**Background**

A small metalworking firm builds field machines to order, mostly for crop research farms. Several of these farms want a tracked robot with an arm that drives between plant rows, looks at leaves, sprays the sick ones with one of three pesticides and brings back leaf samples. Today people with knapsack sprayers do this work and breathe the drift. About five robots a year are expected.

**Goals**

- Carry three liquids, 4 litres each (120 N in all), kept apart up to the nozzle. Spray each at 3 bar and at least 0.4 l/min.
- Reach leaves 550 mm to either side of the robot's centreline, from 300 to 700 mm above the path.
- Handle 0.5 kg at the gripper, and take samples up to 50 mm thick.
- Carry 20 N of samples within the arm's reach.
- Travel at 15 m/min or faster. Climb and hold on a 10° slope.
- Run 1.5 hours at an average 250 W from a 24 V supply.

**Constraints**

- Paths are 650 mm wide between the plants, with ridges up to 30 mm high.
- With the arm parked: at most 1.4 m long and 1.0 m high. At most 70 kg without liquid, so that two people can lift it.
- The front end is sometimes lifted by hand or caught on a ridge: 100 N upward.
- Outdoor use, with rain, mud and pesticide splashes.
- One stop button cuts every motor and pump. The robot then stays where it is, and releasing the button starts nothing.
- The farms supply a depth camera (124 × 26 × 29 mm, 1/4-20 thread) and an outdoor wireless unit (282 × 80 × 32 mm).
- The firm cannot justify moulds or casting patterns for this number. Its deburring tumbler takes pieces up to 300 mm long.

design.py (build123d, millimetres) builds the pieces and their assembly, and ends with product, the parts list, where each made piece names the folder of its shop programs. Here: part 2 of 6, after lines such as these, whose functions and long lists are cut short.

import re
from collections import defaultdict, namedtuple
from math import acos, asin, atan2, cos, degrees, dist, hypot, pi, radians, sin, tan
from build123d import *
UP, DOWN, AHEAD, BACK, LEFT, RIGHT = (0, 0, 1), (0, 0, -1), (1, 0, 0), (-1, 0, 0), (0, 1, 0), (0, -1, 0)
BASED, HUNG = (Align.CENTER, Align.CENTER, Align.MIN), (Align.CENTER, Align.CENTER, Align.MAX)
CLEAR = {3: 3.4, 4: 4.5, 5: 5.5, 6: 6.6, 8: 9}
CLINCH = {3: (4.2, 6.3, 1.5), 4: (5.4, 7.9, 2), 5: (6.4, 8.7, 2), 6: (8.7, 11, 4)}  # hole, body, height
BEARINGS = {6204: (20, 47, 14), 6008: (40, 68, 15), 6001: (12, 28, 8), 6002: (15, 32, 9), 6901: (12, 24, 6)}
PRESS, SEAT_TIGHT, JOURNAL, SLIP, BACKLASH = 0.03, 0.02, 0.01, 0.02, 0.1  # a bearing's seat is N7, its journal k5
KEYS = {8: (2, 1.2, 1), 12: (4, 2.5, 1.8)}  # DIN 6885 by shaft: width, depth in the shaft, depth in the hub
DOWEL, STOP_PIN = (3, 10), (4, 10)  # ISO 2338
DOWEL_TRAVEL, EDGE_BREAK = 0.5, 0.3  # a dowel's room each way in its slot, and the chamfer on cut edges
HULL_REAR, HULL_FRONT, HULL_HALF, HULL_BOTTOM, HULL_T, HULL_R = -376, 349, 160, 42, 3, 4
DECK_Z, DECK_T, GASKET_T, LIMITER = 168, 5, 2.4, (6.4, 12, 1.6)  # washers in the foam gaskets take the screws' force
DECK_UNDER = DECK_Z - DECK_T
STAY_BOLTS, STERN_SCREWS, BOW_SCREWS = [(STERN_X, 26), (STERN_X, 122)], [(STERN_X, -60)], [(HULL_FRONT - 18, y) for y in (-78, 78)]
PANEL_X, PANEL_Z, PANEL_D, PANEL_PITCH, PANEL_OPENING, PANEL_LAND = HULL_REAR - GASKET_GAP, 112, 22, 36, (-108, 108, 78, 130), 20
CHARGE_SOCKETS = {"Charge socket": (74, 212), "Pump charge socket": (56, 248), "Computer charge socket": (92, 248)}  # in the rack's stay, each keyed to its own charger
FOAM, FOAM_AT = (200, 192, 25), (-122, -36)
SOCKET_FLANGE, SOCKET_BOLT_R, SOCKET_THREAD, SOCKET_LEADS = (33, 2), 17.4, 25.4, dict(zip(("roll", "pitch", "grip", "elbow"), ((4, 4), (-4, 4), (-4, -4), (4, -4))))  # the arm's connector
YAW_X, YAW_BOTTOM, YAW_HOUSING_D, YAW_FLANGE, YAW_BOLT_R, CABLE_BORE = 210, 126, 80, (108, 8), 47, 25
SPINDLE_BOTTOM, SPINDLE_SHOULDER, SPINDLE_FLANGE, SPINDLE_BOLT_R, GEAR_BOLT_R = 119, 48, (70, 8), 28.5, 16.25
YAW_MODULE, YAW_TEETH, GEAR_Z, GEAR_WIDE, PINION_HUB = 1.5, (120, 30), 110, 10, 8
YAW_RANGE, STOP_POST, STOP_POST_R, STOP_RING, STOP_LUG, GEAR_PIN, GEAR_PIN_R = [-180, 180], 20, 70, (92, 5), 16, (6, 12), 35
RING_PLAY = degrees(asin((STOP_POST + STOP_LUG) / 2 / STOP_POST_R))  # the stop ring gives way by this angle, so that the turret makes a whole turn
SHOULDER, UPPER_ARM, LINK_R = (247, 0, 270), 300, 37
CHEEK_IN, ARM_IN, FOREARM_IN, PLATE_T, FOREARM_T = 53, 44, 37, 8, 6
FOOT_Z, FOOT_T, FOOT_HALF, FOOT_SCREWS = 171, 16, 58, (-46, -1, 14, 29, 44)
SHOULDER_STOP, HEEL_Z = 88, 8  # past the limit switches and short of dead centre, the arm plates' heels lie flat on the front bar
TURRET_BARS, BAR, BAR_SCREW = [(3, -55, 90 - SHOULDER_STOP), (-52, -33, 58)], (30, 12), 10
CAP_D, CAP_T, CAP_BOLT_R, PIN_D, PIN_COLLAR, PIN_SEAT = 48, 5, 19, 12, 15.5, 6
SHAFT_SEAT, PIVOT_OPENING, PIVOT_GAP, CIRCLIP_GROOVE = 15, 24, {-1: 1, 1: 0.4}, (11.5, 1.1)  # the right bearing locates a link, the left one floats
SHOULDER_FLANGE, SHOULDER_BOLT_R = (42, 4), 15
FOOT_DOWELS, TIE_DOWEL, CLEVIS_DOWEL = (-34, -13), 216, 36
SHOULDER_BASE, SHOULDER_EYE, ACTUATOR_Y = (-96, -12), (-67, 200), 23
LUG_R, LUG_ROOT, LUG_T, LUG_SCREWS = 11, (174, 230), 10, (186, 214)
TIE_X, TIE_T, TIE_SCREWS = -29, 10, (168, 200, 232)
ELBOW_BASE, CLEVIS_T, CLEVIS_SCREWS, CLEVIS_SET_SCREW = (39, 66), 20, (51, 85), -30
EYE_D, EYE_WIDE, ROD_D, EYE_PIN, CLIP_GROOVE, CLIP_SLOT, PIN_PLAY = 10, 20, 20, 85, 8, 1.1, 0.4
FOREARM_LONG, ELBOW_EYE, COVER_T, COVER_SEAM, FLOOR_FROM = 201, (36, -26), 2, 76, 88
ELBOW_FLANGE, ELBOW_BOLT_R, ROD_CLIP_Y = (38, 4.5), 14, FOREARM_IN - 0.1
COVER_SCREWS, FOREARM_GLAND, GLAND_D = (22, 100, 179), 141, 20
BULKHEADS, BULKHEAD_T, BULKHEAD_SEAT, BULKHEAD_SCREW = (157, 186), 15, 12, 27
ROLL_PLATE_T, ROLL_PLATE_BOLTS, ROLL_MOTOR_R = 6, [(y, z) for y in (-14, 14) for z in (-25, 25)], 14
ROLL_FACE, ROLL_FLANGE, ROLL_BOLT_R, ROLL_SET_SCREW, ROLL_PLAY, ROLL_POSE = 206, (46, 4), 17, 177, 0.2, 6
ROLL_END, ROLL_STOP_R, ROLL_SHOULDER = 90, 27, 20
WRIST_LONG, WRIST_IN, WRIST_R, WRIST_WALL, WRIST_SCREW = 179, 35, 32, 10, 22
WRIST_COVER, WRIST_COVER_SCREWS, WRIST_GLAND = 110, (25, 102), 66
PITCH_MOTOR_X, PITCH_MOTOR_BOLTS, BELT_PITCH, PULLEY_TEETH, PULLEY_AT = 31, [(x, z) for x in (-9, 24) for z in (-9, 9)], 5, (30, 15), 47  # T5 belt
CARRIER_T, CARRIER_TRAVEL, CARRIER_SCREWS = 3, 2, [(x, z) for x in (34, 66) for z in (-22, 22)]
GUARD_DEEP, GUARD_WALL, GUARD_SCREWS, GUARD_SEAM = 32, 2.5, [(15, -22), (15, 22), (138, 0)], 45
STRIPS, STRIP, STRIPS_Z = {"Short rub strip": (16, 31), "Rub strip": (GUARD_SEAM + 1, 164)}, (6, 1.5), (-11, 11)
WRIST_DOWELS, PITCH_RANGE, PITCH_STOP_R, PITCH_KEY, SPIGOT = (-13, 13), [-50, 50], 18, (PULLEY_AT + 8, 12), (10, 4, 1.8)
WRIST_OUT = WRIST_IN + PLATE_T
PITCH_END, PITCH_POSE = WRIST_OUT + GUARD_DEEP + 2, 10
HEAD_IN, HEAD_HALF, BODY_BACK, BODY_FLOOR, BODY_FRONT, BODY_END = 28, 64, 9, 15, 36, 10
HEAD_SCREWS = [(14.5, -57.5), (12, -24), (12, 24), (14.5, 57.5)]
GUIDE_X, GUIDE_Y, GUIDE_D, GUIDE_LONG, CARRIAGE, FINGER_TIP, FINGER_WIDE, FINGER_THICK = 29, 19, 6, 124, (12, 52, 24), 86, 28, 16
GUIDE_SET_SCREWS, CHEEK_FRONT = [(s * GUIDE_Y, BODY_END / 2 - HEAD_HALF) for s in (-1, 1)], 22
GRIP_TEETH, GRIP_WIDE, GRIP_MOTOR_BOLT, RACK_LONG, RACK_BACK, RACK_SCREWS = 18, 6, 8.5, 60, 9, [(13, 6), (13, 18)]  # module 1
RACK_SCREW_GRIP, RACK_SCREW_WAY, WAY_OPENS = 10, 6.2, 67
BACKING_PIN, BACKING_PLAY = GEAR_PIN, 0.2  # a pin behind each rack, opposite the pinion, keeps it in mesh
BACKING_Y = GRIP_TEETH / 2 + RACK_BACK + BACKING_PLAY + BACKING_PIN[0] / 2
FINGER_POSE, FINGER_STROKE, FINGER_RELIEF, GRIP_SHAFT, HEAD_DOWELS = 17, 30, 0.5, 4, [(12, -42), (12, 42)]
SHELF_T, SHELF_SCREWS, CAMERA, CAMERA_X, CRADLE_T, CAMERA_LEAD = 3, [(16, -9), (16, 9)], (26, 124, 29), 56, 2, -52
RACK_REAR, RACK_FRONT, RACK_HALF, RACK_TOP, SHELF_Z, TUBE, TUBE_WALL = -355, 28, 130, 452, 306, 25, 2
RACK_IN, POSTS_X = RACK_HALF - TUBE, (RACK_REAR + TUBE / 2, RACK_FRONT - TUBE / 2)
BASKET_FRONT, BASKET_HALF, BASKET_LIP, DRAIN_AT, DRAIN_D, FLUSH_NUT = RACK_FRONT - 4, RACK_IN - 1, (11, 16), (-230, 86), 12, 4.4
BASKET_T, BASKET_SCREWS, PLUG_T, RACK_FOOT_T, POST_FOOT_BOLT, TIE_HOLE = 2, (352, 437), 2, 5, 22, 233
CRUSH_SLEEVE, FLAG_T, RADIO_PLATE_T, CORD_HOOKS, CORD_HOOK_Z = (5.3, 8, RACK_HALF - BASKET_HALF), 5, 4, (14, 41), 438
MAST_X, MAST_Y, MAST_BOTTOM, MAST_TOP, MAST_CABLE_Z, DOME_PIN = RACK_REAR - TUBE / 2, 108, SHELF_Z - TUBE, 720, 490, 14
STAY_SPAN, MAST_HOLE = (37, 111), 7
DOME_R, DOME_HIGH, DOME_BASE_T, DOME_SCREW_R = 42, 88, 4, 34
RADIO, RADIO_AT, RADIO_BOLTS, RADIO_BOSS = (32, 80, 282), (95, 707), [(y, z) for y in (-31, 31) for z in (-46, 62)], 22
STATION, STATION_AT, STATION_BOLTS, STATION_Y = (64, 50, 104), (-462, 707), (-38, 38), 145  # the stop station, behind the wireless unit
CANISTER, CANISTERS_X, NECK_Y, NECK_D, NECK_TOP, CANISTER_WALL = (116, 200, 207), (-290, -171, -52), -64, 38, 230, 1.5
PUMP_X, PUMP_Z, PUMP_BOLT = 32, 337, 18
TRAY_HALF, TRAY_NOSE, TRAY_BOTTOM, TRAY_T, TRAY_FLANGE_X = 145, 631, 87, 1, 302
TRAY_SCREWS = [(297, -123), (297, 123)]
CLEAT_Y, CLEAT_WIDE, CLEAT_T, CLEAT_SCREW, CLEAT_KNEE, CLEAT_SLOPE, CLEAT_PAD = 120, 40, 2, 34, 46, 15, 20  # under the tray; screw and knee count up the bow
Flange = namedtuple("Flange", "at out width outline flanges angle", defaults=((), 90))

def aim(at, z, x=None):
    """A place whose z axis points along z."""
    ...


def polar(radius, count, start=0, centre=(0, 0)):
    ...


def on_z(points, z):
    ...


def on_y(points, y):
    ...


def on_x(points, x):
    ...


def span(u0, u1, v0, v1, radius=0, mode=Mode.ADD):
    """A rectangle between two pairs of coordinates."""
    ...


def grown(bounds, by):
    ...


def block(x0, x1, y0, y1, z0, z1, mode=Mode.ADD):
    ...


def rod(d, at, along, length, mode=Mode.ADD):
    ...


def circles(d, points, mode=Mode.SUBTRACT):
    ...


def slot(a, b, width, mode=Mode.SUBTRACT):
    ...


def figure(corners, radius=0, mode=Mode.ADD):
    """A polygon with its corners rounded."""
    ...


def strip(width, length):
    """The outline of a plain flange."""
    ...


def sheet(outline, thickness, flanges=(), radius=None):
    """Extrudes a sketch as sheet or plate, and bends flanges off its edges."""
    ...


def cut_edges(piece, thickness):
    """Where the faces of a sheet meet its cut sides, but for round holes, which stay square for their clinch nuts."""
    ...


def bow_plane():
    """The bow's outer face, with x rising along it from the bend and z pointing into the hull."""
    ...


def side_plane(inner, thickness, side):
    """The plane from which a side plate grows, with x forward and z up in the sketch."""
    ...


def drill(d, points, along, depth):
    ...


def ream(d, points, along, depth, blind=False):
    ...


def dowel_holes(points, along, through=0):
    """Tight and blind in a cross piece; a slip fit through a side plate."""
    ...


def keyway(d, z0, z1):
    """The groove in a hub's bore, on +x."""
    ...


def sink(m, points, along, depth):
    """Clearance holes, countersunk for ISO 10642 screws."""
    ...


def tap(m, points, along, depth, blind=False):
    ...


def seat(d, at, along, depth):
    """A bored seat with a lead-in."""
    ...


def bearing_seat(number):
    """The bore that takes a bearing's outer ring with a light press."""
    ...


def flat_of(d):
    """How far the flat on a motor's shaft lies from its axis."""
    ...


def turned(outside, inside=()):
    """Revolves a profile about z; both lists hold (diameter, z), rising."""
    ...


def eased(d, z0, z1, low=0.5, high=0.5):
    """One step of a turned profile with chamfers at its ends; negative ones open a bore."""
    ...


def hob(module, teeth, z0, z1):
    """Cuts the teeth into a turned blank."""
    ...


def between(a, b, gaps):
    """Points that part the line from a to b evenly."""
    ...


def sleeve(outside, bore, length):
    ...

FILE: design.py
def make_rack_stay():
    """Carries the rack's rear cross member and the charging sockets. It stands beside the pump battery, which slides out to the rear."""
    with BuildPart() as stay:
        with BuildSketch(Plane.YZ.offset(-RACK_FOOT_T)) as outline:
            span(*STAY_SPAN, DECK_Z + RACK_FOOT_T, SHELF_Z - 5)
            span(MAST_Y - TUBE / 2 - 3, MAST_Y + TUBE / 2, MAST_BOTTOM - 5, SHELF_Z, 4, Mode.SUBTRACT)  # round the foot of the mast
            circles(PANEL_D + 0.3, CHARGE_SOCKETS.values())  # IEC 60947 22 mm panel holes
        sheet(outline, RACK_FOOT_T)
    return stay.part


def make_stay_foot():
    (x, right), (_, left) = STAY_BOLTS
    with BuildPart() as foot:
        with BuildSketch() as outline:
            span(x - 14, x + 14, right - 11, left + 11, 4)
            circles(CLEAR[6], STAY_BOLTS)
        sheet(outline, RACK_FOOT_T)
    return foot.part


def pump_bolts():
    return [(x + PUMP_X + s * PUMP_BOLT, PUMP_Z) for x in CANISTERS_X for s in (-1, 1)]


def basket_wall(side):
    bend = 2 * BASKET_T
    sill, middle = SHELF_Z + bend, (RACK_REAR + RACK_FRONT) / 2
    centre, length = (RACK_REAR + BASKET_FRONT) / 2, BASKET_FRONT - RACK_REAR
    flat = lambda x, z: (side * (x - centre), z - sill)
    with BuildSketch() as wall:
        figure([flat(x, z) for x, z in ((RACK_REAR, sill), (BASKET_FRONT, sill), (BASKET_FRONT, RACK_TOP), (RACK_REAR, RACK_TOP))])
        for s in (-1, 1):
            slot(flat(middle + s * 134, 419), flat(middle + s * 98, 389), 10)
            slot(flat(middle + s * 152, 408), flat(middle + s * 125, 385), 10)
            figure([flat(middle + s * x, z) for x, z in ((10, 378), (62, 378), (36, 421))], 3, Mode.SUBTRACT)
        figure([flat(middle + x, z) for x, z in ((-26, 421), (26, 421), (0, 378))], 3, Mode.SUBTRACT)
        for x in CANISTERS_X:  # a window beside each canister
            (u0, v0), (u1, v1) = flat(max(x - 61, RACK_REAR + TUBE), sill + 7), flat(x + 6, 360)
            span(u0, u1, v0, v1, 3, Mode.SUBTRACT)
        circles(CLINCH[5][0], [flat(x, z) for x in POSTS_X for z in BASKET_SCREWS])
        if side < 0:
            circles(FLUSH_NUT, [flat(*at) for at in pump_bolts()])
    return Flange((centre, side * (BASKET_HALF - bend)), (0, side), length, wall.sketch)


def make_basket():
    """A channel, bent along its whole length. Back, lip and spout are welded in tight, and make it a pan with one drain."""
    half, walls = BASKET_HALF - 2 * BASKET_T, [basket_wall(side) for side in (-1, 1)]
    with BuildPart() as basket:
        with BuildSketch(Plane.XY.offset(SHELF_Z)) as floor:
            span(RACK_REAR, BASKET_FRONT, -half, half)
            circles(DRAIN_D, [DRAIN_AT])
        sheet(floor, BASKET_T, walls)
        chamfer(cut_edges(basket, BASKET_T), EDGE_BREAK)
    return basket.part


def basket_end(top, holes=()):
    """Fills the channel's section, round its bends too."""
    inside = BASKET_HALF - BASKET_T
    with BuildPart() as end:
        with BuildSketch(Plane.YZ) as outline:
            span(-inside, inside, SHELF_Z + BASKET_T, top)
            fillet(outline.vertices().group_by(Axis.Y)[0], BASKET_T)
            if holes:
                circles(8, holes)
        sheet(outline, BASKET_T)
    return end.part


def make_basket_back():
    return basket_end(RACK_TOP, [(y, CORD_HOOK_Z) for y in CORD_HOOKS])


def make_basket_lip():
    """Stops the canisters, and keeps in what is spilt."""
    return basket_end(SHELF_Z + BASKET_LIP[1])


def make_drain_spout():
    """Welded under the basket's floor, at z = 0. Its mouth lies below the floor's top, at the pan's lowest point. For 8 mm hose."""
    top = BASKET_T - 0.5
    with BuildPart() as spout:
        turned([(7.6, -26), (9, -22), (9, -20), (8, -20), (8, -14), (9, -14), (9, -3), *eased(20, -3, 0, 0.3, 0), *eased(DRAIN_D - 0.3, 0, top, 0, 0.3)], eased(6, -26, top, -0.2, -1.5))
    return spout.part


def make_corner_plate():
    with BuildPart() as plate:
        with BuildSketch(Plane.YZ) as outline:
            span(5 - RACK_HALF, -77, 343, RACK_TOP, 2)
        sheet(outline, BASKET_T)
    return plate.part


def make_flag_plate():
    """The left corner plate, with the blade that stands out from the rack."""
    with BuildPart() as plate:
        with BuildSketch(Plane.YZ) as outline:
            figure([(60, 358), (RACK_HALF - 5, 358), (RACK_HALF - 5, 398), (292, 398), (292, 459), (60, 459)], 4)
            circles(5, [(y, 415) for y in (145, 183)])
        sheet(outline, FLAG_T)
    return plate.part


def make_radio_plate():
    """With a wing that carries the stop station."""
    bend, (x, z), (wide, _, high) = 2 * RADIO_PLATE_T, STATION_AT, STATION
    edge, along = STATION_Y - RADIO_AT[0] - bend, MAST_X - TUBE / 2 - bend - x
    with BuildSketch() as wing:
        span(-high / 2, high / 2, 0, along + wide / 2)
        fillet(wing.vertices().group_by(Axis.Y)[-1], 6)
        circles(CLEAR[4], [(u, along) for u in STATION_BOLTS])
    with BuildPart() as plate:
        with BuildSketch(Plane.YZ) as outline:
            span(-38, edge, -57, 80, 2)
            circles(CLEAR[4], RADIO_BOLTS)
        sheet(outline, RADIO_PLATE_T, [Flange((edge, z - RADIO_AT[1]), (1, 0), high, wing.sketch, angle=-90)])
    return plate.part


def make_dome_base():
    with BuildPart() as base:
        Cylinder(DOME_R + 3, DOME_BASE_T, align=BASED)
        chamfer(base.edges().group_by(Axis.Z)[0], 1.5)
        Cylinder(TUBE / 2 - TUBE_WALL - 0.2, 25, align=HUNG)  # spigot in the mast
        chamfer(base.edges().group_by(Axis.Z)[0], 1)
        with BuildSketch(Plane.XY.offset(DOME_BASE_T)):
            circles(3.2, polar(DOME_SCREW_R, 3, 60), Mode.ADD)
            Circle(3)
        extrude(amount=-40, mode=Mode.SUBTRACT)
        rod(2.3, (0, 0, -DOME_PIN), AHEAD, TUBE, Mode.SUBTRACT)
    return base.part


def dome_outline(inset):
    """Half the section of the dome, so far inside its skin."""
    with BuildSketch(Plane.XZ) as section:
        span(0, DOME_R - inset, 0, DOME_HIGH - inset)
        fillet(section.vertices().group_by(Axis.X)[-1].sort_by(Axis.Y)[-1], DOME_R - 3 - inset)
    return section.sketch


def make_dome():
    skin, room, seam = dome_outline(0), dome_outline(2.5), dome_outline(-0.6)
    with BuildPart() as dome:
        revolve(skin, Axis.Z)
        Cylinder(DOME_R + 3, 6, align=BASED)
        for turn in (-35, 145):
            extrude(seam.rotate(Axis.Z, turn), amount=0.6, both=True)
        rod(13, (0, 0, DOME_HIGH - 3), UP, 15)
        fillet(dome.edges().group_by(Axis.Z)[-1], 4)
        revolve(room, Axis.Z, mode=Mode.SUBTRACT)
        with BuildSketch():  # screw bosses
            circles(13, polar(DOME_SCREW_R, 3, 60), Mode.ADD)
            circles(2.3, polar(DOME_SCREW_R, 3, 60))
        extrude(amount=12)
        with BuildSketch(Plane.XY.offset(60)):
            Circle(2.1)  # the whip is glued in, and closes the crown
        extrude(amount=60, mode=Mode.SUBTRACT)
    return dome.part


def make_foam_pad():
    with BuildPart() as pad:
        with BuildSketch() as outline:
            RectangleRounded(*FOAM[:2], 6)
        sheet(outline, FOAM[2])
    return pad.part


def make_tray_floor():
    """Floor, rear wall and the flange that lies on the deck."""
    half, bend = TRAY_HALF - TRAY_T, 2 * TRAY_T
    high = DECK_Z - TRAY_T - TRAY_BOTTOM - bend
    back = lambda x: HULL_FRONT - TRAY_T - x
    with BuildSketch() as flange:
        span(-half, half, 0, back(TRAY_FLANGE_X))
        for x, y in TRAY_SCREWS:
            span(y - 21, y + 21, 0, back(x - 17))
        fillet(flange.vertices().group_by(Axis.Y)[-1], 12)
        circles(CLEAR[6], [(y, back(x)) for x, y in TRAY_SCREWS])
        circles(6, [(y, back(TRAY_FLANGE_X + 9)) for y in (-55, -26, 26, 55)])
    wall = Flange((HULL_FRONT + bend, 0), (-1, 0), 2 * half, strip(2 * half, high), [Flange((0, high), (0, 1), 2 * half, flange.sketch, angle=-90)])
    with BuildPart() as tray:
        with BuildSketch(Plane.XY.offset(TRAY_BOTTOM)) as floor:
            span(HULL_FRONT + bend, TRAY_NOSE, -half, half)
            circles(2 * half, [(TRAY_NOSE, 0)], Mode.ADD)
        sheet(floor, TRAY_T, [wall])
        chamfer(cut_edges(tray, TRAY_T), EDGE_BREAK)
    return tray.part


def make_tray_wall():
    high, straight = DECK_Z + TRAY_T - TRAY_BOTTOM, TRAY_NOSE - HULL_FRONT
    nose = Flange((TRAY_NOSE, TRAY_BOTTOM + high / 2), (1, 0), high, strip(high, straight), angle=180)
    with BuildPart() as wall:
        with BuildSketch(Plane.XZ.offset(-TRAY_HALF)) as side:
            span(HULL_FRONT, TRAY_NOSE, TRAY_BOTTOM, TRAY_BOTTOM + high)
        sheet(side, TRAY_T, [nose], TRAY_HALF - TRAY_T)
        chamfer(cut_edges(wall, TRAY_T), EDGE_BREAK)
    return wall.part


def make_tray_cleat():
    """Welded under the tray and screwed to the bow, it takes the pull when the tray's nose is lifted. Its knee clears the front wall's seam."""
    plane, knee, heel = bow_plane().offset(-CLEAT_T), radians(45 - CLEAT_SLOPE), radians(CLEAT_SLOPE)
    knee_z = plane.from_local_coords((CLEAT_KNEE, 0, 0)).Z + CLEAT_T * (cos(heel) - cos(knee + heel))
    strut = (TRAY_BOTTOM - CLEAT_T - knee_z - CLEAT_T * (1 - cos(heel))) / sin(heel)
    pad = Flange((0, strut), (0, 1), CLEAT_WIDE, strip(CLEAT_WIDE, CLEAT_PAD), angle=-CLEAT_SLOPE)
    arm = Flange((CLEAT_KNEE, 0), (1, 0), CLEAT_WIDE, strip(CLEAT_WIDE, strut), [pad], CLEAT_SLOPE - 45)
    with BuildPart() as cleat:
        with BuildSketch(plane) as foot:
            span(CLEAT_SCREW - 12, CLEAT_KNEE, -CLEAT_WIDE / 2, CLEAT_WIDE / 2)
            fillet(foot.vertices().group_by(Axis.X)[0], 6)
            circles(CLEAR[6], [(CLEAT_SCREW, 0)])
        sheet(foot, CLEAT_T, [arm])
    return cleat.part


# Yaw axis

def make_yaw_housing():
    seat_d, wide = bearing_seat(6008), BEARINGS[6008][2]
    flange_d, flange_t = YAW_FLANGE
    face, top = DECK_UNDER - YAW_BOTTOM, DECK_Z - YAW_BOTTOM
    with BuildPart() as housing:
        turned([*eased(YAW_HOUSING_D, 0, face - flange_t, high=0), *eased(flange_d, face - flange_t, face), *eased(YAW_HOUSING_D, face, top, 0, 1)],
               [*eased(seat_d, 0, wide, -0.5, 0), (61, wide), (61, top - wide), *eased(seat_d, top - wide, top, 0, -0.5)])
        tap(5, on_z(polar(YAW_BOLT_R, 6), face), DOWN, flange_t)
    return housing.part


def make_yaw_spindle():
    flange_d, flange_t = SPINDLE_FLANGE
    shoulder = DECK_Z - SPINDLE_BOTTOM
    top = shoulder + 1 + flange_t
    with BuildPart() as spindle:
        turned([*eased(BEARINGS[6008][0] + JOURNAL, 0, shoulder, high=0), (SPINDLE_SHOULDER, shoulder), (SPINDLE_SHOULDER, shoulder + 1), *eased(flange_d, shoulder + 1, top)], eased(CABLE_BORE, 0, top, -0.5, -1))
        tap(4, on_z(polar(GEAR_BOLT_R, 6), 0), UP, 12, blind=True)
        tap(5, on_z(polar(SPINDLE_BOLT_R, 6), top), DOWN, flange_t)
    return spindle.part


def make_yaw_spacer():
    return sleeve(SPINDLE_SHOULDER, BEARINGS[6008][0] + 0.2, DECK_Z - YAW_BOTTOM - 2 * BEARINGS[6008][2])


def make_yaw_gear():
    """Its hub clamps the bearings' inner rings on the spindle."""
    top, floor = YAW_BOTTOM - GEAR_Z, SPINDLE_BOTTOM - GEAR_Z - 0.2
    with BuildPart() as gear:
        turned([*eased(YAW_MODULE * (YAW_TEETH[0] + 2), 0, GEAR_WIDE, 0.3, 0.3), *eased(SPINDLE_SHOULDER, GEAR_WIDE, top, 0, 0.3)],
               [*eased(CABLE_BORE, 0, floor, -1, 0), *eased(BEARINGS[6008][0] + 0.04, floor, top, 0, -0.5)])
        drill(CLEAR[4], on_z(polar(GEAR_BOLT_R, 6), 0), UP, floor)
        drill(24, on_z(polar(60, 10), 0), UP, GEAR_WIDE)
        ream(GEAR_PIN[0] - SEAT_TIGHT, [(0, GEAR_PIN_R, GEAR_WIDE)], DOWN, GEAR_WIDE)
        hob(YAW_MODULE, YAW_TEETH[0], 0, GEAR_WIDE)
    return gear.part


def make_yaw_pinion():
    top = PINION_HUB + GEAR_WIDE + 2
    with BuildPart() as pinion:
        turned([*eased(22, 0, PINION_HUB, high=0), *eased(YAW_MODULE * (YAW_TEETH[1] + 2), PINION_HUB, top, 0.3, 0.3)], eased(8, 0, top, -0.5, -0.5))
        keyway(8, 0, top)
        tap(4, [(-11, 0, PINION_HUB / 2)], AHEAD, 9)
        hob(YAW_MODULE, YAW_TEETH[1], PINION_HUB, top)
    return pinion.part


def pin_slot(radius, middle, travel, pin):
    """An arc in which a pin runs so many degrees to each side, with 0.6 of play across."""
    half = travel - degrees(0.3 / radius)
    with BuildSketch() as arc:
        SlotArc(Edge.make_three_point_arc(*[polar(radius, 1, middle + s * half)[0] for s in (-1, 0, 1)]), pin + 0.6)
    return arc.sketch


def make_stop_ring():
    """Rides on the yaw gear's hub. The gear's pin drives it through a slot, and its lug meets the post under the deck."""
    arc = pin_slot(GEAR_PIN_R, 90, RING_PLAY, GEAR_PIN[0])
    with BuildPart() as ring:
        with BuildSketch() as outline:
            Circle(STOP_RING[0] / 2)
            span(-STOP_LUG / 2, STOP_LUG / 2, -STOP_POST_R - 6, 0)
            fillet(outline.vertices().filter_by(lambda v: v.Y < 0), 3)
            Circle(SPINDLE_SHOULDER / 2 + 0.2, mode=Mode.SUBTRACT)
            add(arc, mode=Mode.SUBTRACT)
        sheet(outline, STOP_RING[1])
    return ring.part


def make_stop_post():
    long = DECK_UNDER - GEAR_Z - GEAR_WIDE - 1
    with BuildPart() as post:
        turned(eased(STOP_POST, -long, 0, 0.3, 0.3))
        tap(5, [(0, 0, 0)], DOWN, 13, blind=True)
    return post.part


# Turret and upper arm

def make_turret_foot():
    with BuildPart() as foot:
        Box(2 * FOOT_HALF, 2 * CHEEK_IN, FOOT_T, align=BASED)
        seat(SPINDLE_FLANGE[0] + 0.04, (0, 0, 0), UP, DECK_Z + 1 + SPINDLE_FLANGE[1] - FOOT_Z)
        drill(CABLE_BORE, [(0, 0, 0)], UP, FOOT_T)
        drill(CLEAR[5], on_z(polar(SPINDLE_BOLT_R, 6), 0), UP, FOOT_T)
        tap(3, on_z(polar(SOCKET_BOLT_R, 4, 45), FOOT_T), DOWN, FOOT_T)  # for the arm's socket
        for side in (-1, 1):
            tap(5, [(x, side * CHEEK_IN, FOOT_T / 2) for x in FOOT_SCREWS], (0, -side, 0), 10, blind=True)
            dowel_holes([(x, side * CHEEK_IN, FOOT_T / 2) for x in FOOT_DOWELS], (0, -side, 0))
    return foot.part


def make_turret_bar():
    with BuildPart() as bar:
        Box(BAR[0], 2 * CHEEK_IN, BAR[1])
        for side in (-1, 1):
            tap(5, [(s * BAR_SCREW, side * CHEEK_IN, 0) for s in (-1, 1)], (0, -side, 0), 10, blind=True)
    return bar.part


def along_the_foot(places):
    return [(YAW_X - SHOULDER[0] + x, FOOT_Z + FOOT_T / 2 - SHOULDER[2]) for x in places]


def cheek_screws():
    return along_the_foot(FOOT_SCREWS) + [at for x, z, angle in TURRET_BARS for at in polar(BAR_SCREW, 2, angle, (x, z))]


def cap_screws(z=0):
    return polar(CAP_BOLT_R, 4, 0, (0, z))


def pivot_seat(side, outer, z):
    """The right bearing is pressed against a shoulder; the left one slides in an H7 bore."""
    d, deep = (bearing_seat(6001), PLATE_T - PIVOT_GAP[side]) if side < 0 else (BEARINGS[6001][1] + JOURNAL, PLATE_T)
    seat(d, (0, outer, z), (0, -side, 0), deep)


def pin_hole(at, side, outer):
    """For a clevis pin. A set screw in the left lug keeps the pin from turning in the aluminium"""
    ream(EYE_D, on_y([at], outer), (0, -side, 0), PLATE_T)
    if side > 0:
        tap(3, [(at[0] - LUG_R, outer - PLATE_T / 2, at[1])], AHEAD, LUG_R - EYE_D / 2 + 0.5)


def turret_cheek(side):
    outer, inward = side * (CHEEK_IN + PLATE_T), (0, -side, 0)
    rear, front, bottom = YAW_X - FOOT_HALF - SHOULDER[0], YAW_X + FOOT_HALF - SHOULDER[0], FOOT_Z - SHOULDER[2]
    (x, z), crown, lug = SHOULDER_BASE, 40, LUG_R
    with BuildPart() as cheek:
        with BuildSketch(side_plane(CHEEK_IN, PLATE_T, side)) as outline:
            figure([(rear, bottom), (front, bottom), (front, bottom + FOOT_T), polar(crown, 1, -14)[0], (0, 0), (-38, -6),
                    polar(lug, 1, 85, (x, z))[0], polar(lug, 1, 208, (x, z))[0], (-80, -64), (rear, bottom + FOOT_T)])
            Circle(crown)
            circles(2 * lug, [SHOULDER_BASE], Mode.ADD)
            circles(PIVOT_OPENING, [(0, 0)])
        sheet(outline, PLATE_T)
        pivot_seat(side, outer, 0)
        tap(3, on_y(cap_screws(), outer), inward, PLATE_T)
        pin_hole(SHOULDER_BASE, side, outer)
        sink(5, on_y(cheek_screws(), outer), inward, PLATE_T)
        dowel_holes(on_y(along_the_foot(FOOT_DOWELS), outer), inward, PLATE_T)
    return cheek.part


def make_right_cheek():
    return turret_cheek(-1)


def make_left_cheek():
    return turret_cheek(1)


def make_pivot_pin():
    """Pressed into the head's left cheek; the collar bears on the bearing's inner ring."""
    with BuildPart() as pin:
        turned([*eased(PIN_D, -PIN_SEAT, 0, high=0), (PIN_COLLAR, 0), (PIN_COLLAR, 1), *eased(PIN_D + JOURNAL, 1, PLATE_T + 0.5, low=0)])
    return pin.part


def journal(link_in, fork_in, side):
    """From a link's inner face outward: the seat in its plate, the shoulder, the bearing's journal and the circlip's groove."""
    shoulder, d, (groove_d, wide) = fork_in + PIVOT_GAP[side], PIN_D + JOURNAL, CIRCLIP_GROOVE
    groove = shoulder + BEARINGS[6001][2]
    return [*eased(SHAFT_SEAT - SLIP, link_in, shoulder, 0, 0.3), (d, shoulder), (d, groove), (groove_d, groove), (groove_d, groove + wide), *eased(d, groove + wide, groove + 2.4, 0, 0.3)]


def shoulder_pin(side):
    """At full reach the actuators' tubes come close to the shoulder's axis, so each plate has its own pin, with a flat flange that they pass."""
    d, thick = SHOULDER_FLANGE
    with BuildPart() as pin:
        turned([*eased(d, ARM_IN - thick, ARM_IN, 0.3, 0.3), *journal(ARM_IN, CHEEK_IN, side)])
        sink(4, on_z(polar(SHOULDER_BOLT_R, 4, 45), ARM_IN - thick), UP, thick)
    return pin.part


def make_right_shoulder_pin():
    return shoulder_pin(-1)


def make_left_shoulder_pin():
    return shoulder_pin(1)


def elbow_pin(side):
    """The actuator's rod crosses the elbow's axis, so each plate has its own pin, with a flange that takes the moment."""
    d, thick = ELBOW_FLANGE
    with BuildPart() as pin:
        turned([*eased(d, FOREARM_IN - thick, FOREARM_IN), *journal(FOREARM_IN, ARM_IN, side)])
        drill(CLEAR[4], on_z(polar(ELBOW_BOLT_R, 4, 45), FOREARM_IN), DOWN, thick)
    return pin.part


def make_right_elbow_pin():
    return elbow_pin(-1)


def make_left_elbow_pin():
    return elbow_pin(1)


def make_pivot_cap():
    """Its step holds the right bearing's outer ring and leaves the left one free; its hollow clears the shaft's end."""
    step = PIVOT_GAP[-1] + 0.1
    with BuildPart() as cap:
        turned(eased(CAP_D, 0, CAP_T, 0, 0.8), [(29, 0), (29, step), (23, step), (23, CAP_T - 1.2), (0, CAP_T - 1.2), (0, CAP_T)])
        drill(CLEAR[3], on_z(cap_screws(), CAP_T), DOWN, CAP_T)
    return cap.part


def lug(root):
    """Reaches back from x = root to the pin of the shoulder's rods."""
    figure([*[(root, z) for z in LUG_ROOT], polar(LUG_R, 1, 122, SHOULDER_EYE)[0], polar(LUG_R, 1, 243, SHOULDER_EYE)[0]])
    circles(2 * LUG_R, [SHOULDER_EYE], Mode.ADD)


def upper_arm_plate(side):
    outer, inward = side * (ARM_IN + PLATE_T), (0, -side, 0)
    ear, web = ELBOW_BASE[0] + CLEVIS_T / 2, 16
    with BuildPart() as plate:
        with BuildSketch(side_plane(ARM_IN, PLATE_T, side)) as outline:
            slot((0, 0), (0, UPPER_ARM), 2 * LINK_R, Mode.ADD)
            lug(-LINK_R)
            figure([(LINK_R, 0), (ear, HEEL_Z), (ear, 100), (LINK_R, 130)])
            span(-web + 2, web - 2, 236, 256, 4, Mode.SUBTRACT)
            circles(2 * (web - 2), [(0, 252)])
            slot((-10, 222), (10, 222), 9)
            for k in range(7):  # lattice
                s, z = (1, -1)[k % 2], 56 + 23 * k
                figure([(s * web, z - 18), (s * web, z + 18), (-s * (web - 3), z)], 2.5, Mode.SUBTRACT)
            circles(PIVOT_OPENING, [(0, UPPER_ARM)])
        sheet(outline, PLATE_T)
        pivot_seat(side, outer, UPPER_ARM)
        tap(3, on_y(cap_screws(UPPER_ARM), outer), inward, PLATE_T)
        ream(SHAFT_SEAT, [(0, outer, 0)], inward, PLATE_T)
        tap(4, on_y(polar(SHOULDER_BOLT_R, 4, 45), outer), inward, PLATE_T)
        pin_hole(SHOULDER_EYE, side, outer)
        sink(4, [(TIE_X, outer, z) for z in TIE_SCREWS], inward, PLATE_T)
        sink(5, [(ELBOW_BASE[0], outer, z) for z in CLEVIS_SCREWS], inward, PLATE_T)
        dowel_holes(on_y([(TIE_X, TIE_DOWEL), (ELBOW_BASE[0], CLEVIS_DOWEL)], outer), inward, PLATE_T)
    return plate.part


def make_right_arm_plate():
    return upper_arm_plate(-1)


def make_left_arm_plate():
    return upper_arm_plate(1)


def make_arm_tie():
    with BuildPart() as tie:
        with BuildSketch(Plane.YZ.offset(-TIE_T / 2)) as outline:
            span(-ARM_IN, ARM_IN, TIE_SCREWS[0] - 8, TIE_SCREWS[-1] + 8)
        sheet(outline, TIE_T)
        drill(CLEAR[5], [(TIE_T / 2, 0, z) for z in LUG_SCREWS], BACK, TIE_T)  # for the middle lug
        ream(DOWEL[0] + SLIP, [(-TIE_T / 2, 0, SHOULDER_EYE[1])], AHEAD, TIE_T)
        for side in (-1, 1):
            tap(4, [(0, side * ARM_IN, z) for z in TIE_SCREWS], (0, -side, 0), 10, blind=True)
            dowel_holes([(0, side * ARM_IN, TIE_DOWEL)], (0, -side, 0))
    return tie.part


def make_middle_lug():
    """Stands on the tie, and bears the rods' pin between their eyes."""
    root = TIE_X - TIE_T / 2
    with BuildPart() as piece:
        with BuildSketch(Plane.XZ.offset(-LUG_T / 2)) as outline:
            lug(root)
        sheet(outline, LUG_T)
        tap(5, [(root, 0, z) for z in LUG_SCREWS], BACK, 12, blind=True)
        dowel_holes([(root, 0, SHOULDER_EYE[1])], BACK)
        drill(EYE_D + 0.1, on_y([SHOULDER_EYE], -LUG_T / 2), LEFT, LUG_T)  # the arm plates locate the pin; this hole takes up its bending
    return piece.part


def make_elbow_clevis():
    """Ties the upper arm's plates and carries the elbow actuator's rear eye."""
    z, bottom = ELBOW_BASE[1], 22
    with BuildPart() as clevis:
        with BuildSketch(Plane.YZ.offset(-CLEVIS_T / 2)) as outline:
            span(-ARM_IN, ARM_IN, bottom, CLEVIS_SCREWS[1] + 9)
            span(-23, 23, z + 14, z + 50, 3, Mode.SUBTRACT)
            span(-EYE_WIDE / 2 - 0.4, EYE_WIDE / 2 + 0.4, z - 13, z + 50, 2, Mode.SUBTRACT)
            circles(42, [(0, bottom)])
        sheet(outline, CLEVIS_T)
        ream(EYE_D + SLIP, [(0, -ARM_IN, z)], LEFT, 2 * ARM_IN)
        tap(3, [(-CLEVIS_T / 2, CLEVIS_SET_SCREW, z)], AHEAD, (CLEVIS_T - EYE_D) / 2 + 0.5)  # set screw for the pin
        for side in (-1, 1):
            tap(5, [(0, side * ARM_IN, at) for at in CLEVIS_SCREWS], (0, -side, 0), 10, blind=True)
            dowel_holes([(0, side * ARM_IN, CLEVIS_DOWEL)], (0, -side, 0))
    return clevis.part


def eye_spacer(gap):
    """Open on +x, so that it snaps over its pin once that is in."""
    with BuildPart() as spacer:
        with BuildSketch():
            Circle(8)
            Circle(EYE_D / 2 + 0.15, mode=Mode.SUBTRACT)
            figure([(0, -4.65), (2.8, -4.65), (9, -7), (9, 7), (2.8, 4.65), (0, 4.65)], mode=Mode.SUBTRACT)
        extrude(amount=gap - PIN_PLAY)
    return spacer.part


def make_turret_spacer():
    return eye_spacer(CHEEK_IN - ACTUATOR_Y - EYE_WIDE / 2)


def make_lug_spacer():
    return eye_spacer(ARM_IN - ACTUATOR_Y - EYE_WIDE / 2)


def make_short_spacer():
    return eye_spacer(ACTUATOR_Y - EYE_WIDE / 2 - LUG_T / 2)


def make_long_spacer():
    return eye_spacer(2 * ACTUATOR_Y - EYE_WIDE)


# Forearm

def bulkhead_screws():
    return [(x + BULKHEAD_T / 2, s * BULKHEAD_SCREW) for x in BULKHEADS for s in (-1, 1)]

def forearm_plate(side):
    outer, inward, edge = side * (FOREARM_IN + FOREARM_T), (0, -side, 0), side * (FOREARM_IN + FOREARM_T / 2)
    with BuildPart() as plate:
        with BuildSketch(side_plane(FOREARM_IN, FOREARM_T, side)) as outline:
            Circle(LINK_R)
            span(0, FOREARM_LONG, -LINK_R, LINK_R)
            for corners in ([(58, 23), (100, 23), (58, -19)], [(64, -23), (146, -23), (105, 18)], [(110, 23), (148, 23), (148, -15)]):
                figure(corners, 3, Mode.SUBTRACT)
            slot((COVER_SCREWS[2], -18), (COVER_SCREWS[2], 18), 7)
        sheet(outline, FOREARM_T)
        ream(SHAFT_SEAT, [(0, outer, 0)], inward, FOREARM_T)
        tap(4, on_y(polar(ELBOW_BOLT_R, 4, 45), outer), inward, FOREARM_T)
        dowel_holes([(x + BULKHEAD_T / 2, outer, 0) for x in BULKHEADS], inward, FOREARM_T)
        ream(EYE_D, on_y([ELBOW_EYE], outer), inward, FOREARM_T)
        if side < 0:
            tap(3, [(ELBOW_EYE[0], edge, -LINK_R)], UP, LINK_R + ELBOW_EYE[1] - EYE_D / 2 + 0.5)  # a set screw keeps the pin from turning
        sink(4, on_y(bulkhead_screws(), outer), inward, FOREARM_T)
        tap(3, [(x, edge, LINK_R) for x in COVER_SCREWS], DOWN, 7, blind=True)
        tap(3, [(x, edge, -LINK_R) for x in COVER_SCREWS[1:]], UP, 7, blind=True)
    return plate.part


def make_right_forearm_plate():
    return forearm_plate(-1)


def make_left_forearm_plate():
    return forearm_plate(1)


def make_rod_pin():
    """Joins the elbow's rod to the forearm. Its ends lie flush, under the arm plates; an E-clip DIN 6799 inside each forearm plate keeps it in."""
    d, end, inner = EYE_D - SLIP, FOREARM_IN + FOREARM_T, ROD_CLIP_Y - CLIP_SLOT
    half = [(d, inner), (CLIP_GROOVE, inner), (CLIP_GROOVE, ROD_CLIP_Y), *eased(d, ROD_CLIP_Y, end, low=0)]
    with BuildPart() as pin:
        turned([*[(size, -z) for size, z in half[::-1]], *half])
    return pin.part


def cover_screws(places, half):
    return [(x, s * half) for x in places for s in (-1, 1)]


def cover(start, end, half, screws, gland=None, vent=None):
    with BuildPart() as piece:
        with BuildSketch() as outline:
            span(start, end, -half, half, 1.5)
            circles(CLEAR[3], screws)
            if gland:
                circles(GLAND_D + 0.4, [(gland, 0)])  # M20 x 1.5 gland
            if vent:
                slot((vent, -30), (vent, 30), 4)
                circles(3, [(vent + dx, y) for dx in (-7, 8) for y in (-24, 30)])
        sheet(outline, COVER_T)
    return piece.part


def forearm_cover(start, end, places, gland=None):
    return cover(start, end, FOREARM_IN + FOREARM_T, cover_screws(places, FOREARM_IN + FOREARM_T / 2), gland)


def make_elbow_cover():
    return forearm_cover(-1, COVER_SEAM - 1, COVER_SCREWS[:1])


def make_forearm_cover():
    return forearm_cover(COVER_SEAM, FOREARM_LONG, COVER_SCREWS[1:], FOREARM_GLAND)


def make_forearm_floor():
    return forearm_cover(FLOOR_FROM, FOREARM_LONG, COVER_SCREWS[1:])


def make_bulkhead():
    """Carries one roll bearing; its H7 seat opens toward +x. The outer rings slide, so that dowels and screws put no thrust on them."""
    with BuildPart() as bulkhead:
        Box(BULKHEAD_T, 2 * FOREARM_IN, 2 * LINK_R)
        seat(BEARINGS[6002][1] + JOURNAL, (BULKHEAD_T / 2, 0, 0), BACK, BULKHEAD_SEAT)
        drill(25, [(BULKHEAD_T / 2, 0, 0)], BACK, BULKHEAD_T)
        tap(4, on_x(ROLL_PLATE_BOLTS, BULKHEAD_T / 2), BACK, BULKHEAD_T)
        for side in (-1, 1):
            tap(4, [(0, side * FOREARM_IN, s * BULKHEAD_SCREW) for s in (-1, 1)], (0, -side, 0), 12, blind=True)
            dowel_holes([(0, side * FOREARM_IN, 0)], (0, -side, 0))
        ream(STOP_PIN[0] - SEAT_TIGHT, on_x(roll_stops(), BULKHEAD_T / 2), BACK, BULKHEAD_T)
    return bulkhead.part


def roll_stops():
    """The two pins that the wrist's own pin, which hangs straight down when it is level, meets at the ends of the roll."""
    reach = ROLL_END + 2 * degrees(asin(STOP_PIN[0] / 2 / ROLL_STOP_R))
    return [polar(ROLL_STOP_R, 1, s * reach - 90)[0] for s in (-1, 1)]


def make_roll_motor_plate():
    with BuildPart() as plate:
        with BuildSketch(Plane.YZ) as outline:
            RectangleRounded(44, 64, 5)
            circles(18.4, [(0, 0)])
        sheet(outline, ROLL_PLATE_T)
        sink(3, on_x(polar(ROLL_MOTOR_R, 4, 45), ROLL_PLATE_T), BACK, ROLL_PLATE_T)
        drill(CLEAR[4], on_x(ROLL_PLATE_BOLTS, ROLL_PLATE_T), BACK, ROLL_PLATE_T)
    return plate.part


def roll_bearings():
    """Where the rear bearing begins and the front one ends, from the roll face. They have end play against the bulkheads' shoulders, which lie between them."""
    return BULKHEADS[0] + BULKHEAD_SEAT - BEARINGS[6002][2] - ROLL_PLAY - ROLL_FACE, BULKHEADS[1] + BULKHEAD_T - BULKHEAD_SEAT + BEARINGS[6002][2] - ROLL_FACE


def make_roll_spacer():
    """The rear bearing is pressed home against it. The shaft's set screw stands in its hole; z counts from the roll face."""
    (rear, front), (bore, _, wide) = roll_bearings(), BEARINGS[6002]
    with BuildPart() as spacer:
        turned(eased(ROLL_SHOULDER, rear + wide, front - wide, 0.3, 0.3), eased(bore + 0.2, rear + wide, front - wide, -0.3, -0.3))
        drill(CLEAR[4], [(-ROLL_SHOULDER / 2, 0, ROLL_SET_SCREW - ROLL_FACE)], AHEAD, 4)
    return spacer.part


def make_roll_shaft():
    d, (flange_d, flange_t), (groove, front) = BEARINGS[6002][0] + JOURNAL, ROLL_FLANGE, roll_bearings()
    with BuildPart() as shaft:
        turned([*eased(d, groove - 2.6, groove - 1.1, high=0), (14.3, groove - 1.1), (14.3, groove), (d, groove), (d, front), (ROLL_SHOULDER, front), (ROLL_SHOULDER, -flange_t),
                *eased(flange_d, -flange_t, 0, 0.3, 0.3), *eased(BEARINGS[6002][0] - SLIP, 0, 5, low=0)], eased(8, groove - 2.6, 5, -0.3, -0.3))
        sink(4, on_z(polar(ROLL_BOLT_R, 4, 45), -flange_t), UP, flange_t)
        keyway(8, groove - 2.6, 5)
        tap(4, [(-d / 2, 0, ROLL_SET_SCREW - ROLL_FACE)], AHEAD, 6)
    return shaft.part


# Wrist

def make_wrist_wall():
    with BuildPart() as wall:
        with BuildSketch(Plane.YZ) as outline:
            Rectangle(2 * WRIST_IN, 2 * WRIST_R)
        sheet(outline, WRIST_WALL)
        ream(BEARINGS[6002][0], [(0, 0, 0)], AHEAD, WRIST_WALL)
        tap(4, on_x(polar(ROLL_BOLT_R, 4, 45), 0), AHEAD, WRIST_WALL)
        for side in (-1, 1):
            tap(4, [(WRIST_WALL / 2, side * WRIST_IN, s * WRIST_SCREW) for s in (-1, 1)], (0, -side, 0), 10, blind=True)
            dowel_holes([(WRIST_WALL / 2, side * WRIST_IN, z) for z in WRIST_DOWELS], (0, -side, 0))
        ream(STOP_PIN[0] - SEAT_TIGHT, [(0, 0, -ROLL_STOP_R)], AHEAD, WRIST_WALL)
    return wall.part


def pitch_stop():
    """The pin in the left wrist plate that runs in the head's slot."""
    return polar(PITCH_STOP_R, 1, 180 - PITCH_POSE, (WRIST_LONG, 0))[0]


def pitch_motor_bolts():
    return [(PITCH_MOTOR_X + x, z) for x, z in PITCH_MOTOR_BOLTS]


def wrist_plate(side):
    outer, inward, edge = side * WRIST_OUT, (0, -side, 0), side * (WRIST_IN + PLATE_T / 2)
    seat_d, wide = bearing_seat(6901), BEARINGS[6901][2]
    with BuildPart() as plate:
        with BuildSketch(side_plane(WRIST_IN, PLATE_T, side)) as outline:
            span(-1, WRIST_LONG, -WRIST_R, WRIST_R)
            circles(2 * WRIST_R, [(WRIST_LONG, 0)], Mode.ADD)
            circles(19, [(WRIST_LONG, 0)])
            if side < 0:
                span(13, 110, -17, 17, 3, Mode.SUBTRACT)  # the pitch motor passes through
        sheet(outline, PLATE_T)
        seat(seat_d, (WRIST_LONG, side * WRIST_IN, 0), (0, side, 0), wide)
        dowel_holes([(WRIST_WALL / 2, side * WRIST_IN, z) for z in WRIST_DOWELS], (0, side, 0), PLATE_T)
        sink(4, [(WRIST_WALL / 2, outer, s * WRIST_SCREW) for s in (-1, 1)], inward, PLATE_T)
        for s in (-1, 1):
            tap(3, [(x, edge, s * WRIST_R) for x in WRIST_COVER_SCREWS], (0, 0, -s), 7, blind=True)
        if side < 0:
            tap(4, on_y(GUARD_SCREWS + CARRIER_SCREWS, outer), inward, PLATE_T)
        else:
            ream(STOP_PIN[0] - SEAT_TIGHT, on_y([pitch_stop()], WRIST_IN), LEFT, PLATE_T)
    return plate.part


def make_right_wrist_plate():
    return wrist_plate(-1)


def make_left_wrist_plate():
    return wrist_plate(1)


def make_pitch_motor_plate():
    """Slides on the right wrist plate, to tighten the belt."""
    with BuildPart() as plate:
        with BuildSketch(Plane.XZ) as outline:
            span(14, 64, -15, 15)
            span(24, 76, -28, 28)
            fillet(outline.vertices(), 2)
            circles(8, [(PITCH_MOTOR_X, 0)])
            for x, z in CARRIER_SCREWS:
                slot((x - CARRIER_TRAVEL, z), (x + CARRIER_TRAVEL, z), CLEAR[4])
        sheet(outline, CARRIER_T)
        sink(3, on_y(pitch_motor_bolts(), -CARRIER_T), LEFT, CARRIER_T)
    return plate.part


def make_wrist_cover():
    return cover(-1, WRIST_COVER, WRIST_OUT, cover_screws(WRIST_COVER_SCREWS, WRIST_IN + PLATE_T / 2), WRIST_GLAND, 13)


def make_wrist_floor():
    return cover(-1, WRIST_COVER, WRIST_OUT, cover_screws(WRIST_COVER_SCREWS, WRIST_IN + PLATE_T / 2))


def make_belt_cover():
    """z points away from the wrist's plate."""
    with BuildPart() as guard:
        for inset, mode in ((0, Mode.ADD), (GUARD_WALL, Mode.SUBTRACT)):
            with BuildPart(mode=mode) as shape:
                with BuildSketch():
                    span(inset - 1, WRIST_LONG, inset - WRIST_R, WRIST_R - inset)
                    circles(2 * (WRIST_R - inset), [(WRIST_LONG, 0)], Mode.ADD)
                extrude(amount=GUARD_DEEP - inset * 1.2)
                chamfer(shape.edges().group_by(Axis.Z)[-1].filter_by(lambda e: e.center().X > WRIST_R), 5 - inset * 0.6)
        with BuildSketch():
            circles(11, GUARD_SCREWS, Mode.ADD)
        extrude(amount=GUARD_DEEP - 1)
        with Locations(*on_z(GUARD_SCREWS, GUARD_DEEP)):
            CounterBoreHole(CLEAR[4] / 2, 4, 4)
        with Locations((WRIST_LONG, 0, GUARD_DEEP)):
            Hole(PIN_D / 2 + 0.6)
        with BuildSketch(Plane.XY.offset(GUARD_DEEP)):
            for start, end in STRIPS.values():
                for z in STRIPS_Z:
                    span(*grown((start, end, z - STRIP[0] / 2, z + STRIP[0] / 2), 0.2))
        extrude(amount=-1, mode=Mode.SUBTRACT)
        with BuildSketch(Plane.YZ.offset(GUARD_SEAM - 1.5)):  # seam
            span(-WRIST_R, WRIST_R, 0, GUARD_DEEP)
            figure([(s * y, z) for s in (-1, 1) for y, z in ((WRIST_R - 0.5, 0), (WRIST_R - 0.5, GUARD_DEEP - 5.2), (WRIST_R - 5.2, GUARD_DEEP - 0.5))[::-s]], mode=Mode.SUBTRACT)
        extrude(amount=0.8, mode=Mode.SUBTRACT)
    return guard.part


def rub_strip(start, end):
    with BuildPart() as piece:
        with BuildSketch() as outline:
            span(start, end, -STRIP[0] / 2, STRIP[0] / 2, 1)
        sheet(outline, STRIP[1])
    return piece.part


def make_rub_strip():
    return rub_strip(*STRIPS["Rub strip"])


def make_short_rub_strip():
    return rub_strip(*STRIPS["Short rub strip"])


# Head

def pitch_shaft_cuts():
    """What is milled on the pitch shaft's +x side: the flat for the cheek's set screw and that of the spigot, each as (from, to, x), and the keyway's middle."""
    end = PITCH_END - HEAD_IN - FOREARM_T
    return [(-PIN_SEAT, -1, PIN_D / 2 - 0.5), (end, end + SPIGOT[2], SPIGOT[1])], PITCH_KEY[0] - HEAD_IN - FOREARM_T


def make_pitch_shaft():
    """Keyed to its pulley; the D-shaped spigot sets the nozzles in line with the camera."""
    (flats, key_at), journal, (wide, sunk, _) = pitch_shaft_cuts(), 1 + BEARINGS[6901][2], KEYS[PIN_D]
    end, tip, _ = flats[1]
    with BuildPart() as shaft:
        turned([*eased(PIN_D, -PIN_SEAT, 0, high=0), (PIN_COLLAR, 0), (PIN_COLLAR, 1), *eased(PIN_D + JOURNAL, 1, journal, 0, 0), *eased(PIN_D - SLIP, journal + 1, end, 0, 0.2), *eased(SPIGOT[0], end, tip, 0, 0.2)])
        for z0, z1, x in flats:
            block(x, PIN_D, -PIN_D, PIN_D, z0, z1, Mode.SUBTRACT)
        with BuildSketch(Plane.YZ.offset(PIN_D / 2 - sunk)):
            with Locations((0, key_at)):
                SlotOverall(PITCH_KEY[1], wide, 90)
        extrude(amount=wide, mode=Mode.SUBTRACT)
        tap(5, [(0, 0, tip)], DOWN, 11, blind=True)
    return shaft.part


def make_pulley_spacer():
    return sleeve(PIN_COLLAR, PIN_D + 0.2, PULLEY_AT - WRIST_IN - BEARINGS[6901][2])


def dowel_slot(side):
    """The upper dowel locates a head cheek. The lower one only clocks it, in a slot that points at the upper."""
    x, z = HEAD_DOWELS[0]
    with BuildSketch(side_plane(HEAD_IN, FOREARM_T, side)) as opening:
        slot((x, z - DOWEL_TRAVEL), (x, z + DOWEL_TRAVEL), DOWEL[0] + SLIP, Mode.ADD)
    return opening.sketch


def head_cheek(side):
    outer, inward, arc = side * (HEAD_IN + FOREARM_T), (0, -side, 0), pin_slot(PITCH_STOP_R, 180, PITCH_RANGE[1], STOP_PIN[0])
    clocking = dowel_slot(side)
    with BuildPart() as cheek:
        with BuildSketch(side_plane(HEAD_IN, FOREARM_T, side)) as outline:
            with BuildLine():
                Polyline((-56, 22), (-22, -18), (4, -HEAD_HALF), (CHEEK_FRONT, -HEAD_HALF), (CHEEK_FRONT, HEAD_HALF), (0, HEAD_HALF))
                RadiusArc((0, HEAD_HALF), (-56, 22), -72)
            make_face()
            figure([(-32, 26), (-3, 26), (-3, 43), (-22, 46)], 5, Mode.SUBTRACT)
            if side > 0:
                add(arc, mode=Mode.SUBTRACT)  # for the stop pin
        sheet(outline, FOREARM_T)
        ream(PIN_D - PRESS, [(0, outer, 0)], inward, FOREARM_T)
        sink(3, on_y(HEAD_SCREWS, outer), inward, FOREARM_T)
        dowel_holes(on_y(HEAD_DOWELS[1:], outer), inward, FOREARM_T)
        extrude(clocking, amount=FOREARM_T, dir=RIGHT, mode=Mode.SUBTRACT)
        if side < 0:
            tap(3, [(CHEEK_FRONT, outer + FOREARM_T / 2, 0)], BACK, CHEEK_FRONT - PIN_D / 2 + 0.5)  # set screw for the pitch shaft
    return cheek.part


def make_right_head_cheek():
    return head_cheek(-1)


def make_left_head_cheek():
    return head_cheek(1)


def make_gripper_body():
    inner = HEAD_HALF - BODY_END
    with BuildPart() as body:
        block(BODY_BACK, BODY_FRONT, -HEAD_IN, HEAD_IN, -HEAD_HALF, HEAD_HALF)
        block(BODY_FLOOR, BODY_FRONT, -HEAD_IN, HEAD_IN, -inner, inner, Mode.SUBTRACT)
        drill(7.1, [(BODY_FLOOR, 0, 0)], BACK, BODY_FLOOR - BODY_BACK)
        sink(3, [(BODY_FLOOR, 0, s * GRIP_MOTOR_BOLT) for s in (-1, 1)], BACK, BODY_FLOOR - BODY_BACK)
        ream(BACKING_PIN[0] - SEAT_TIGHT, [(BODY_FLOOR, s * BACKING_Y, 0) for s in (-1, 1)], BACK, BODY_FLOOR - BODY_BACK)  # for the pins behind the racks
        for s in (-1, 1):
            ream(GUIDE_D, [(GUIDE_X, y, s * HEAD_HALF) for y in (-GUIDE_Y, GUIDE_Y)], (0, 0, -s), BODY_END)
            tap(3, on_y(HEAD_SCREWS, s * HEAD_IN), (0, -s, 0), 7, blind=True)
            dowel_holes(on_y(HEAD_DOWELS, s * HEAD_IN), (0, -s, 0))
        tap(4, on_z(SHELF_SCREWS, HEAD_HALF), DOWN, BODY_END)
        tap(3, on_x(GUIDE_SET_SCREWS, BODY_FRONT), BACK, BODY_FRONT - GUIDE_X - GUIDE_D / 2 + 0.5)
    return body.part


def make_finger():
    """The upper finger with its carriage; z = 0 is the tip's gripping face. Root and carriage are relieved, so that the tips meet first."""
    thick, wide, high = CARRIAGE
    back, front = GUIDE_X - thick / 2, GUIDE_X + thick / 2
    with BuildPart() as finger:
        block(back + 0.5, front, -wide / 2, wide / 2, FINGER_RELIEF, high)
        block(back, front, 6, wide / 2, FINGER_RELIEF, high)  # pad for the rack
        with BuildSketch(Plane.XZ):
            nose, knuckle = (FINGER_TIP, 4), (56, FINGER_THICK)
            figure([(front, FINGER_RELIEF), (FINGER_TIP - 16, 0), (FINGER_TIP, 0), nose, knuckle, (front, FINGER_THICK)])
            circles(1.2, between(nose, knuckle, 4))
            circles(2, [(x, 0) for x in range(42, FINGER_TIP - 2, 7)])
        extrude(amount=FINGER_WIDE / 2, both=True)
        with Locations(*[aim(at, AHEAD) for at in on_x(RACK_SCREWS, back + RACK_SCREW_GRIP)]):  # the heads seat in front of the guide bore
            Cylinder(CLEAR[3] / 2, thick, align=HUNG, mode=Mode.SUBTRACT)
            Cylinder(RACK_SCREW_WAY / 2, FINGER_TIP, align=BASED, mode=Mode.SUBTRACT)
        way_y, way_z = RACK_SCREWS[0]
        block(WAY_OPENS, FINGER_TIP, way_y - RACK_SCREW_WAY / 2, FINGER_WIDE / 2, way_z, FINGER_THICK, Mode.SUBTRACT)  # the lower screw's way opens through the sloping back
        drill(GUIDE_D + 0.1, [(GUIDE_X, y, high) for y in (-GUIDE_Y, GUIDE_Y)], DOWN, high)
    return finger.part


def rack_gaps():
    """A gap faces the pinion's axis when the finger is shut."""
    return [k * pi for k in range(-RACK_LONG // 3, RACK_LONG // 3) if CARRIAGE[2] - RACK_LONG - 1 < k * pi < CARRIAGE[2] + 1]


def make_finger_rack():
    """Module 1; y = 0 is the pitch line, and the teeth point to -y."""
    half = lambda y: pi / 4 + BACKLASH / 2 - y * tan(radians(20))
    with BuildPart() as rack:
        with BuildSketch(Plane.YZ):
            span(-1, RACK_BACK, CARRIAGE[2] - RACK_LONG, CARRIAGE[2])
            with Locations(*[(0, z) for z in rack_gaps()]):
                figure([(-1.2, -half(-1.2)), (1.25, -half(1.25)), (1.25, half(1.25)), (-1.2, half(-1.2))], mode=Mode.SUBTRACT)
        extrude(amount=GRIP_WIDE)
        tap(3, [(GRIP_WIDE, y - GRIP_TEETH / 2, z) for y, z in RACK_SCREWS], BACK, GRIP_WIDE)
    return rack.part


def d_bore(d=GRIP_SHAFT, flat=flat_of(GRIP_SHAFT), play=0.02):
    with BuildSketch() as bore:
        Circle(d / 2 + play)
        span(flat + play, d, -d, d, mode=Mode.SUBTRACT)
    return bore.sketch


def make_grip_pinion():
    """Its D-shaped bore takes the flat on the motor's shaft."""
    with BuildPart() as pinion:
        turned(eased(GRIP_TEETH + 2, 0, GRIP_WIDE, 0.2, 0.2), eased(3.3, 0, GRIP_WIDE, -0.6, -0.6))
        extrude(d_bore(), amount=GRIP_WIDE, mode=Mode.SUBTRACT)
        hob(1, GRIP_TEETH, 0, GRIP_WIDE)
    return pinion.part
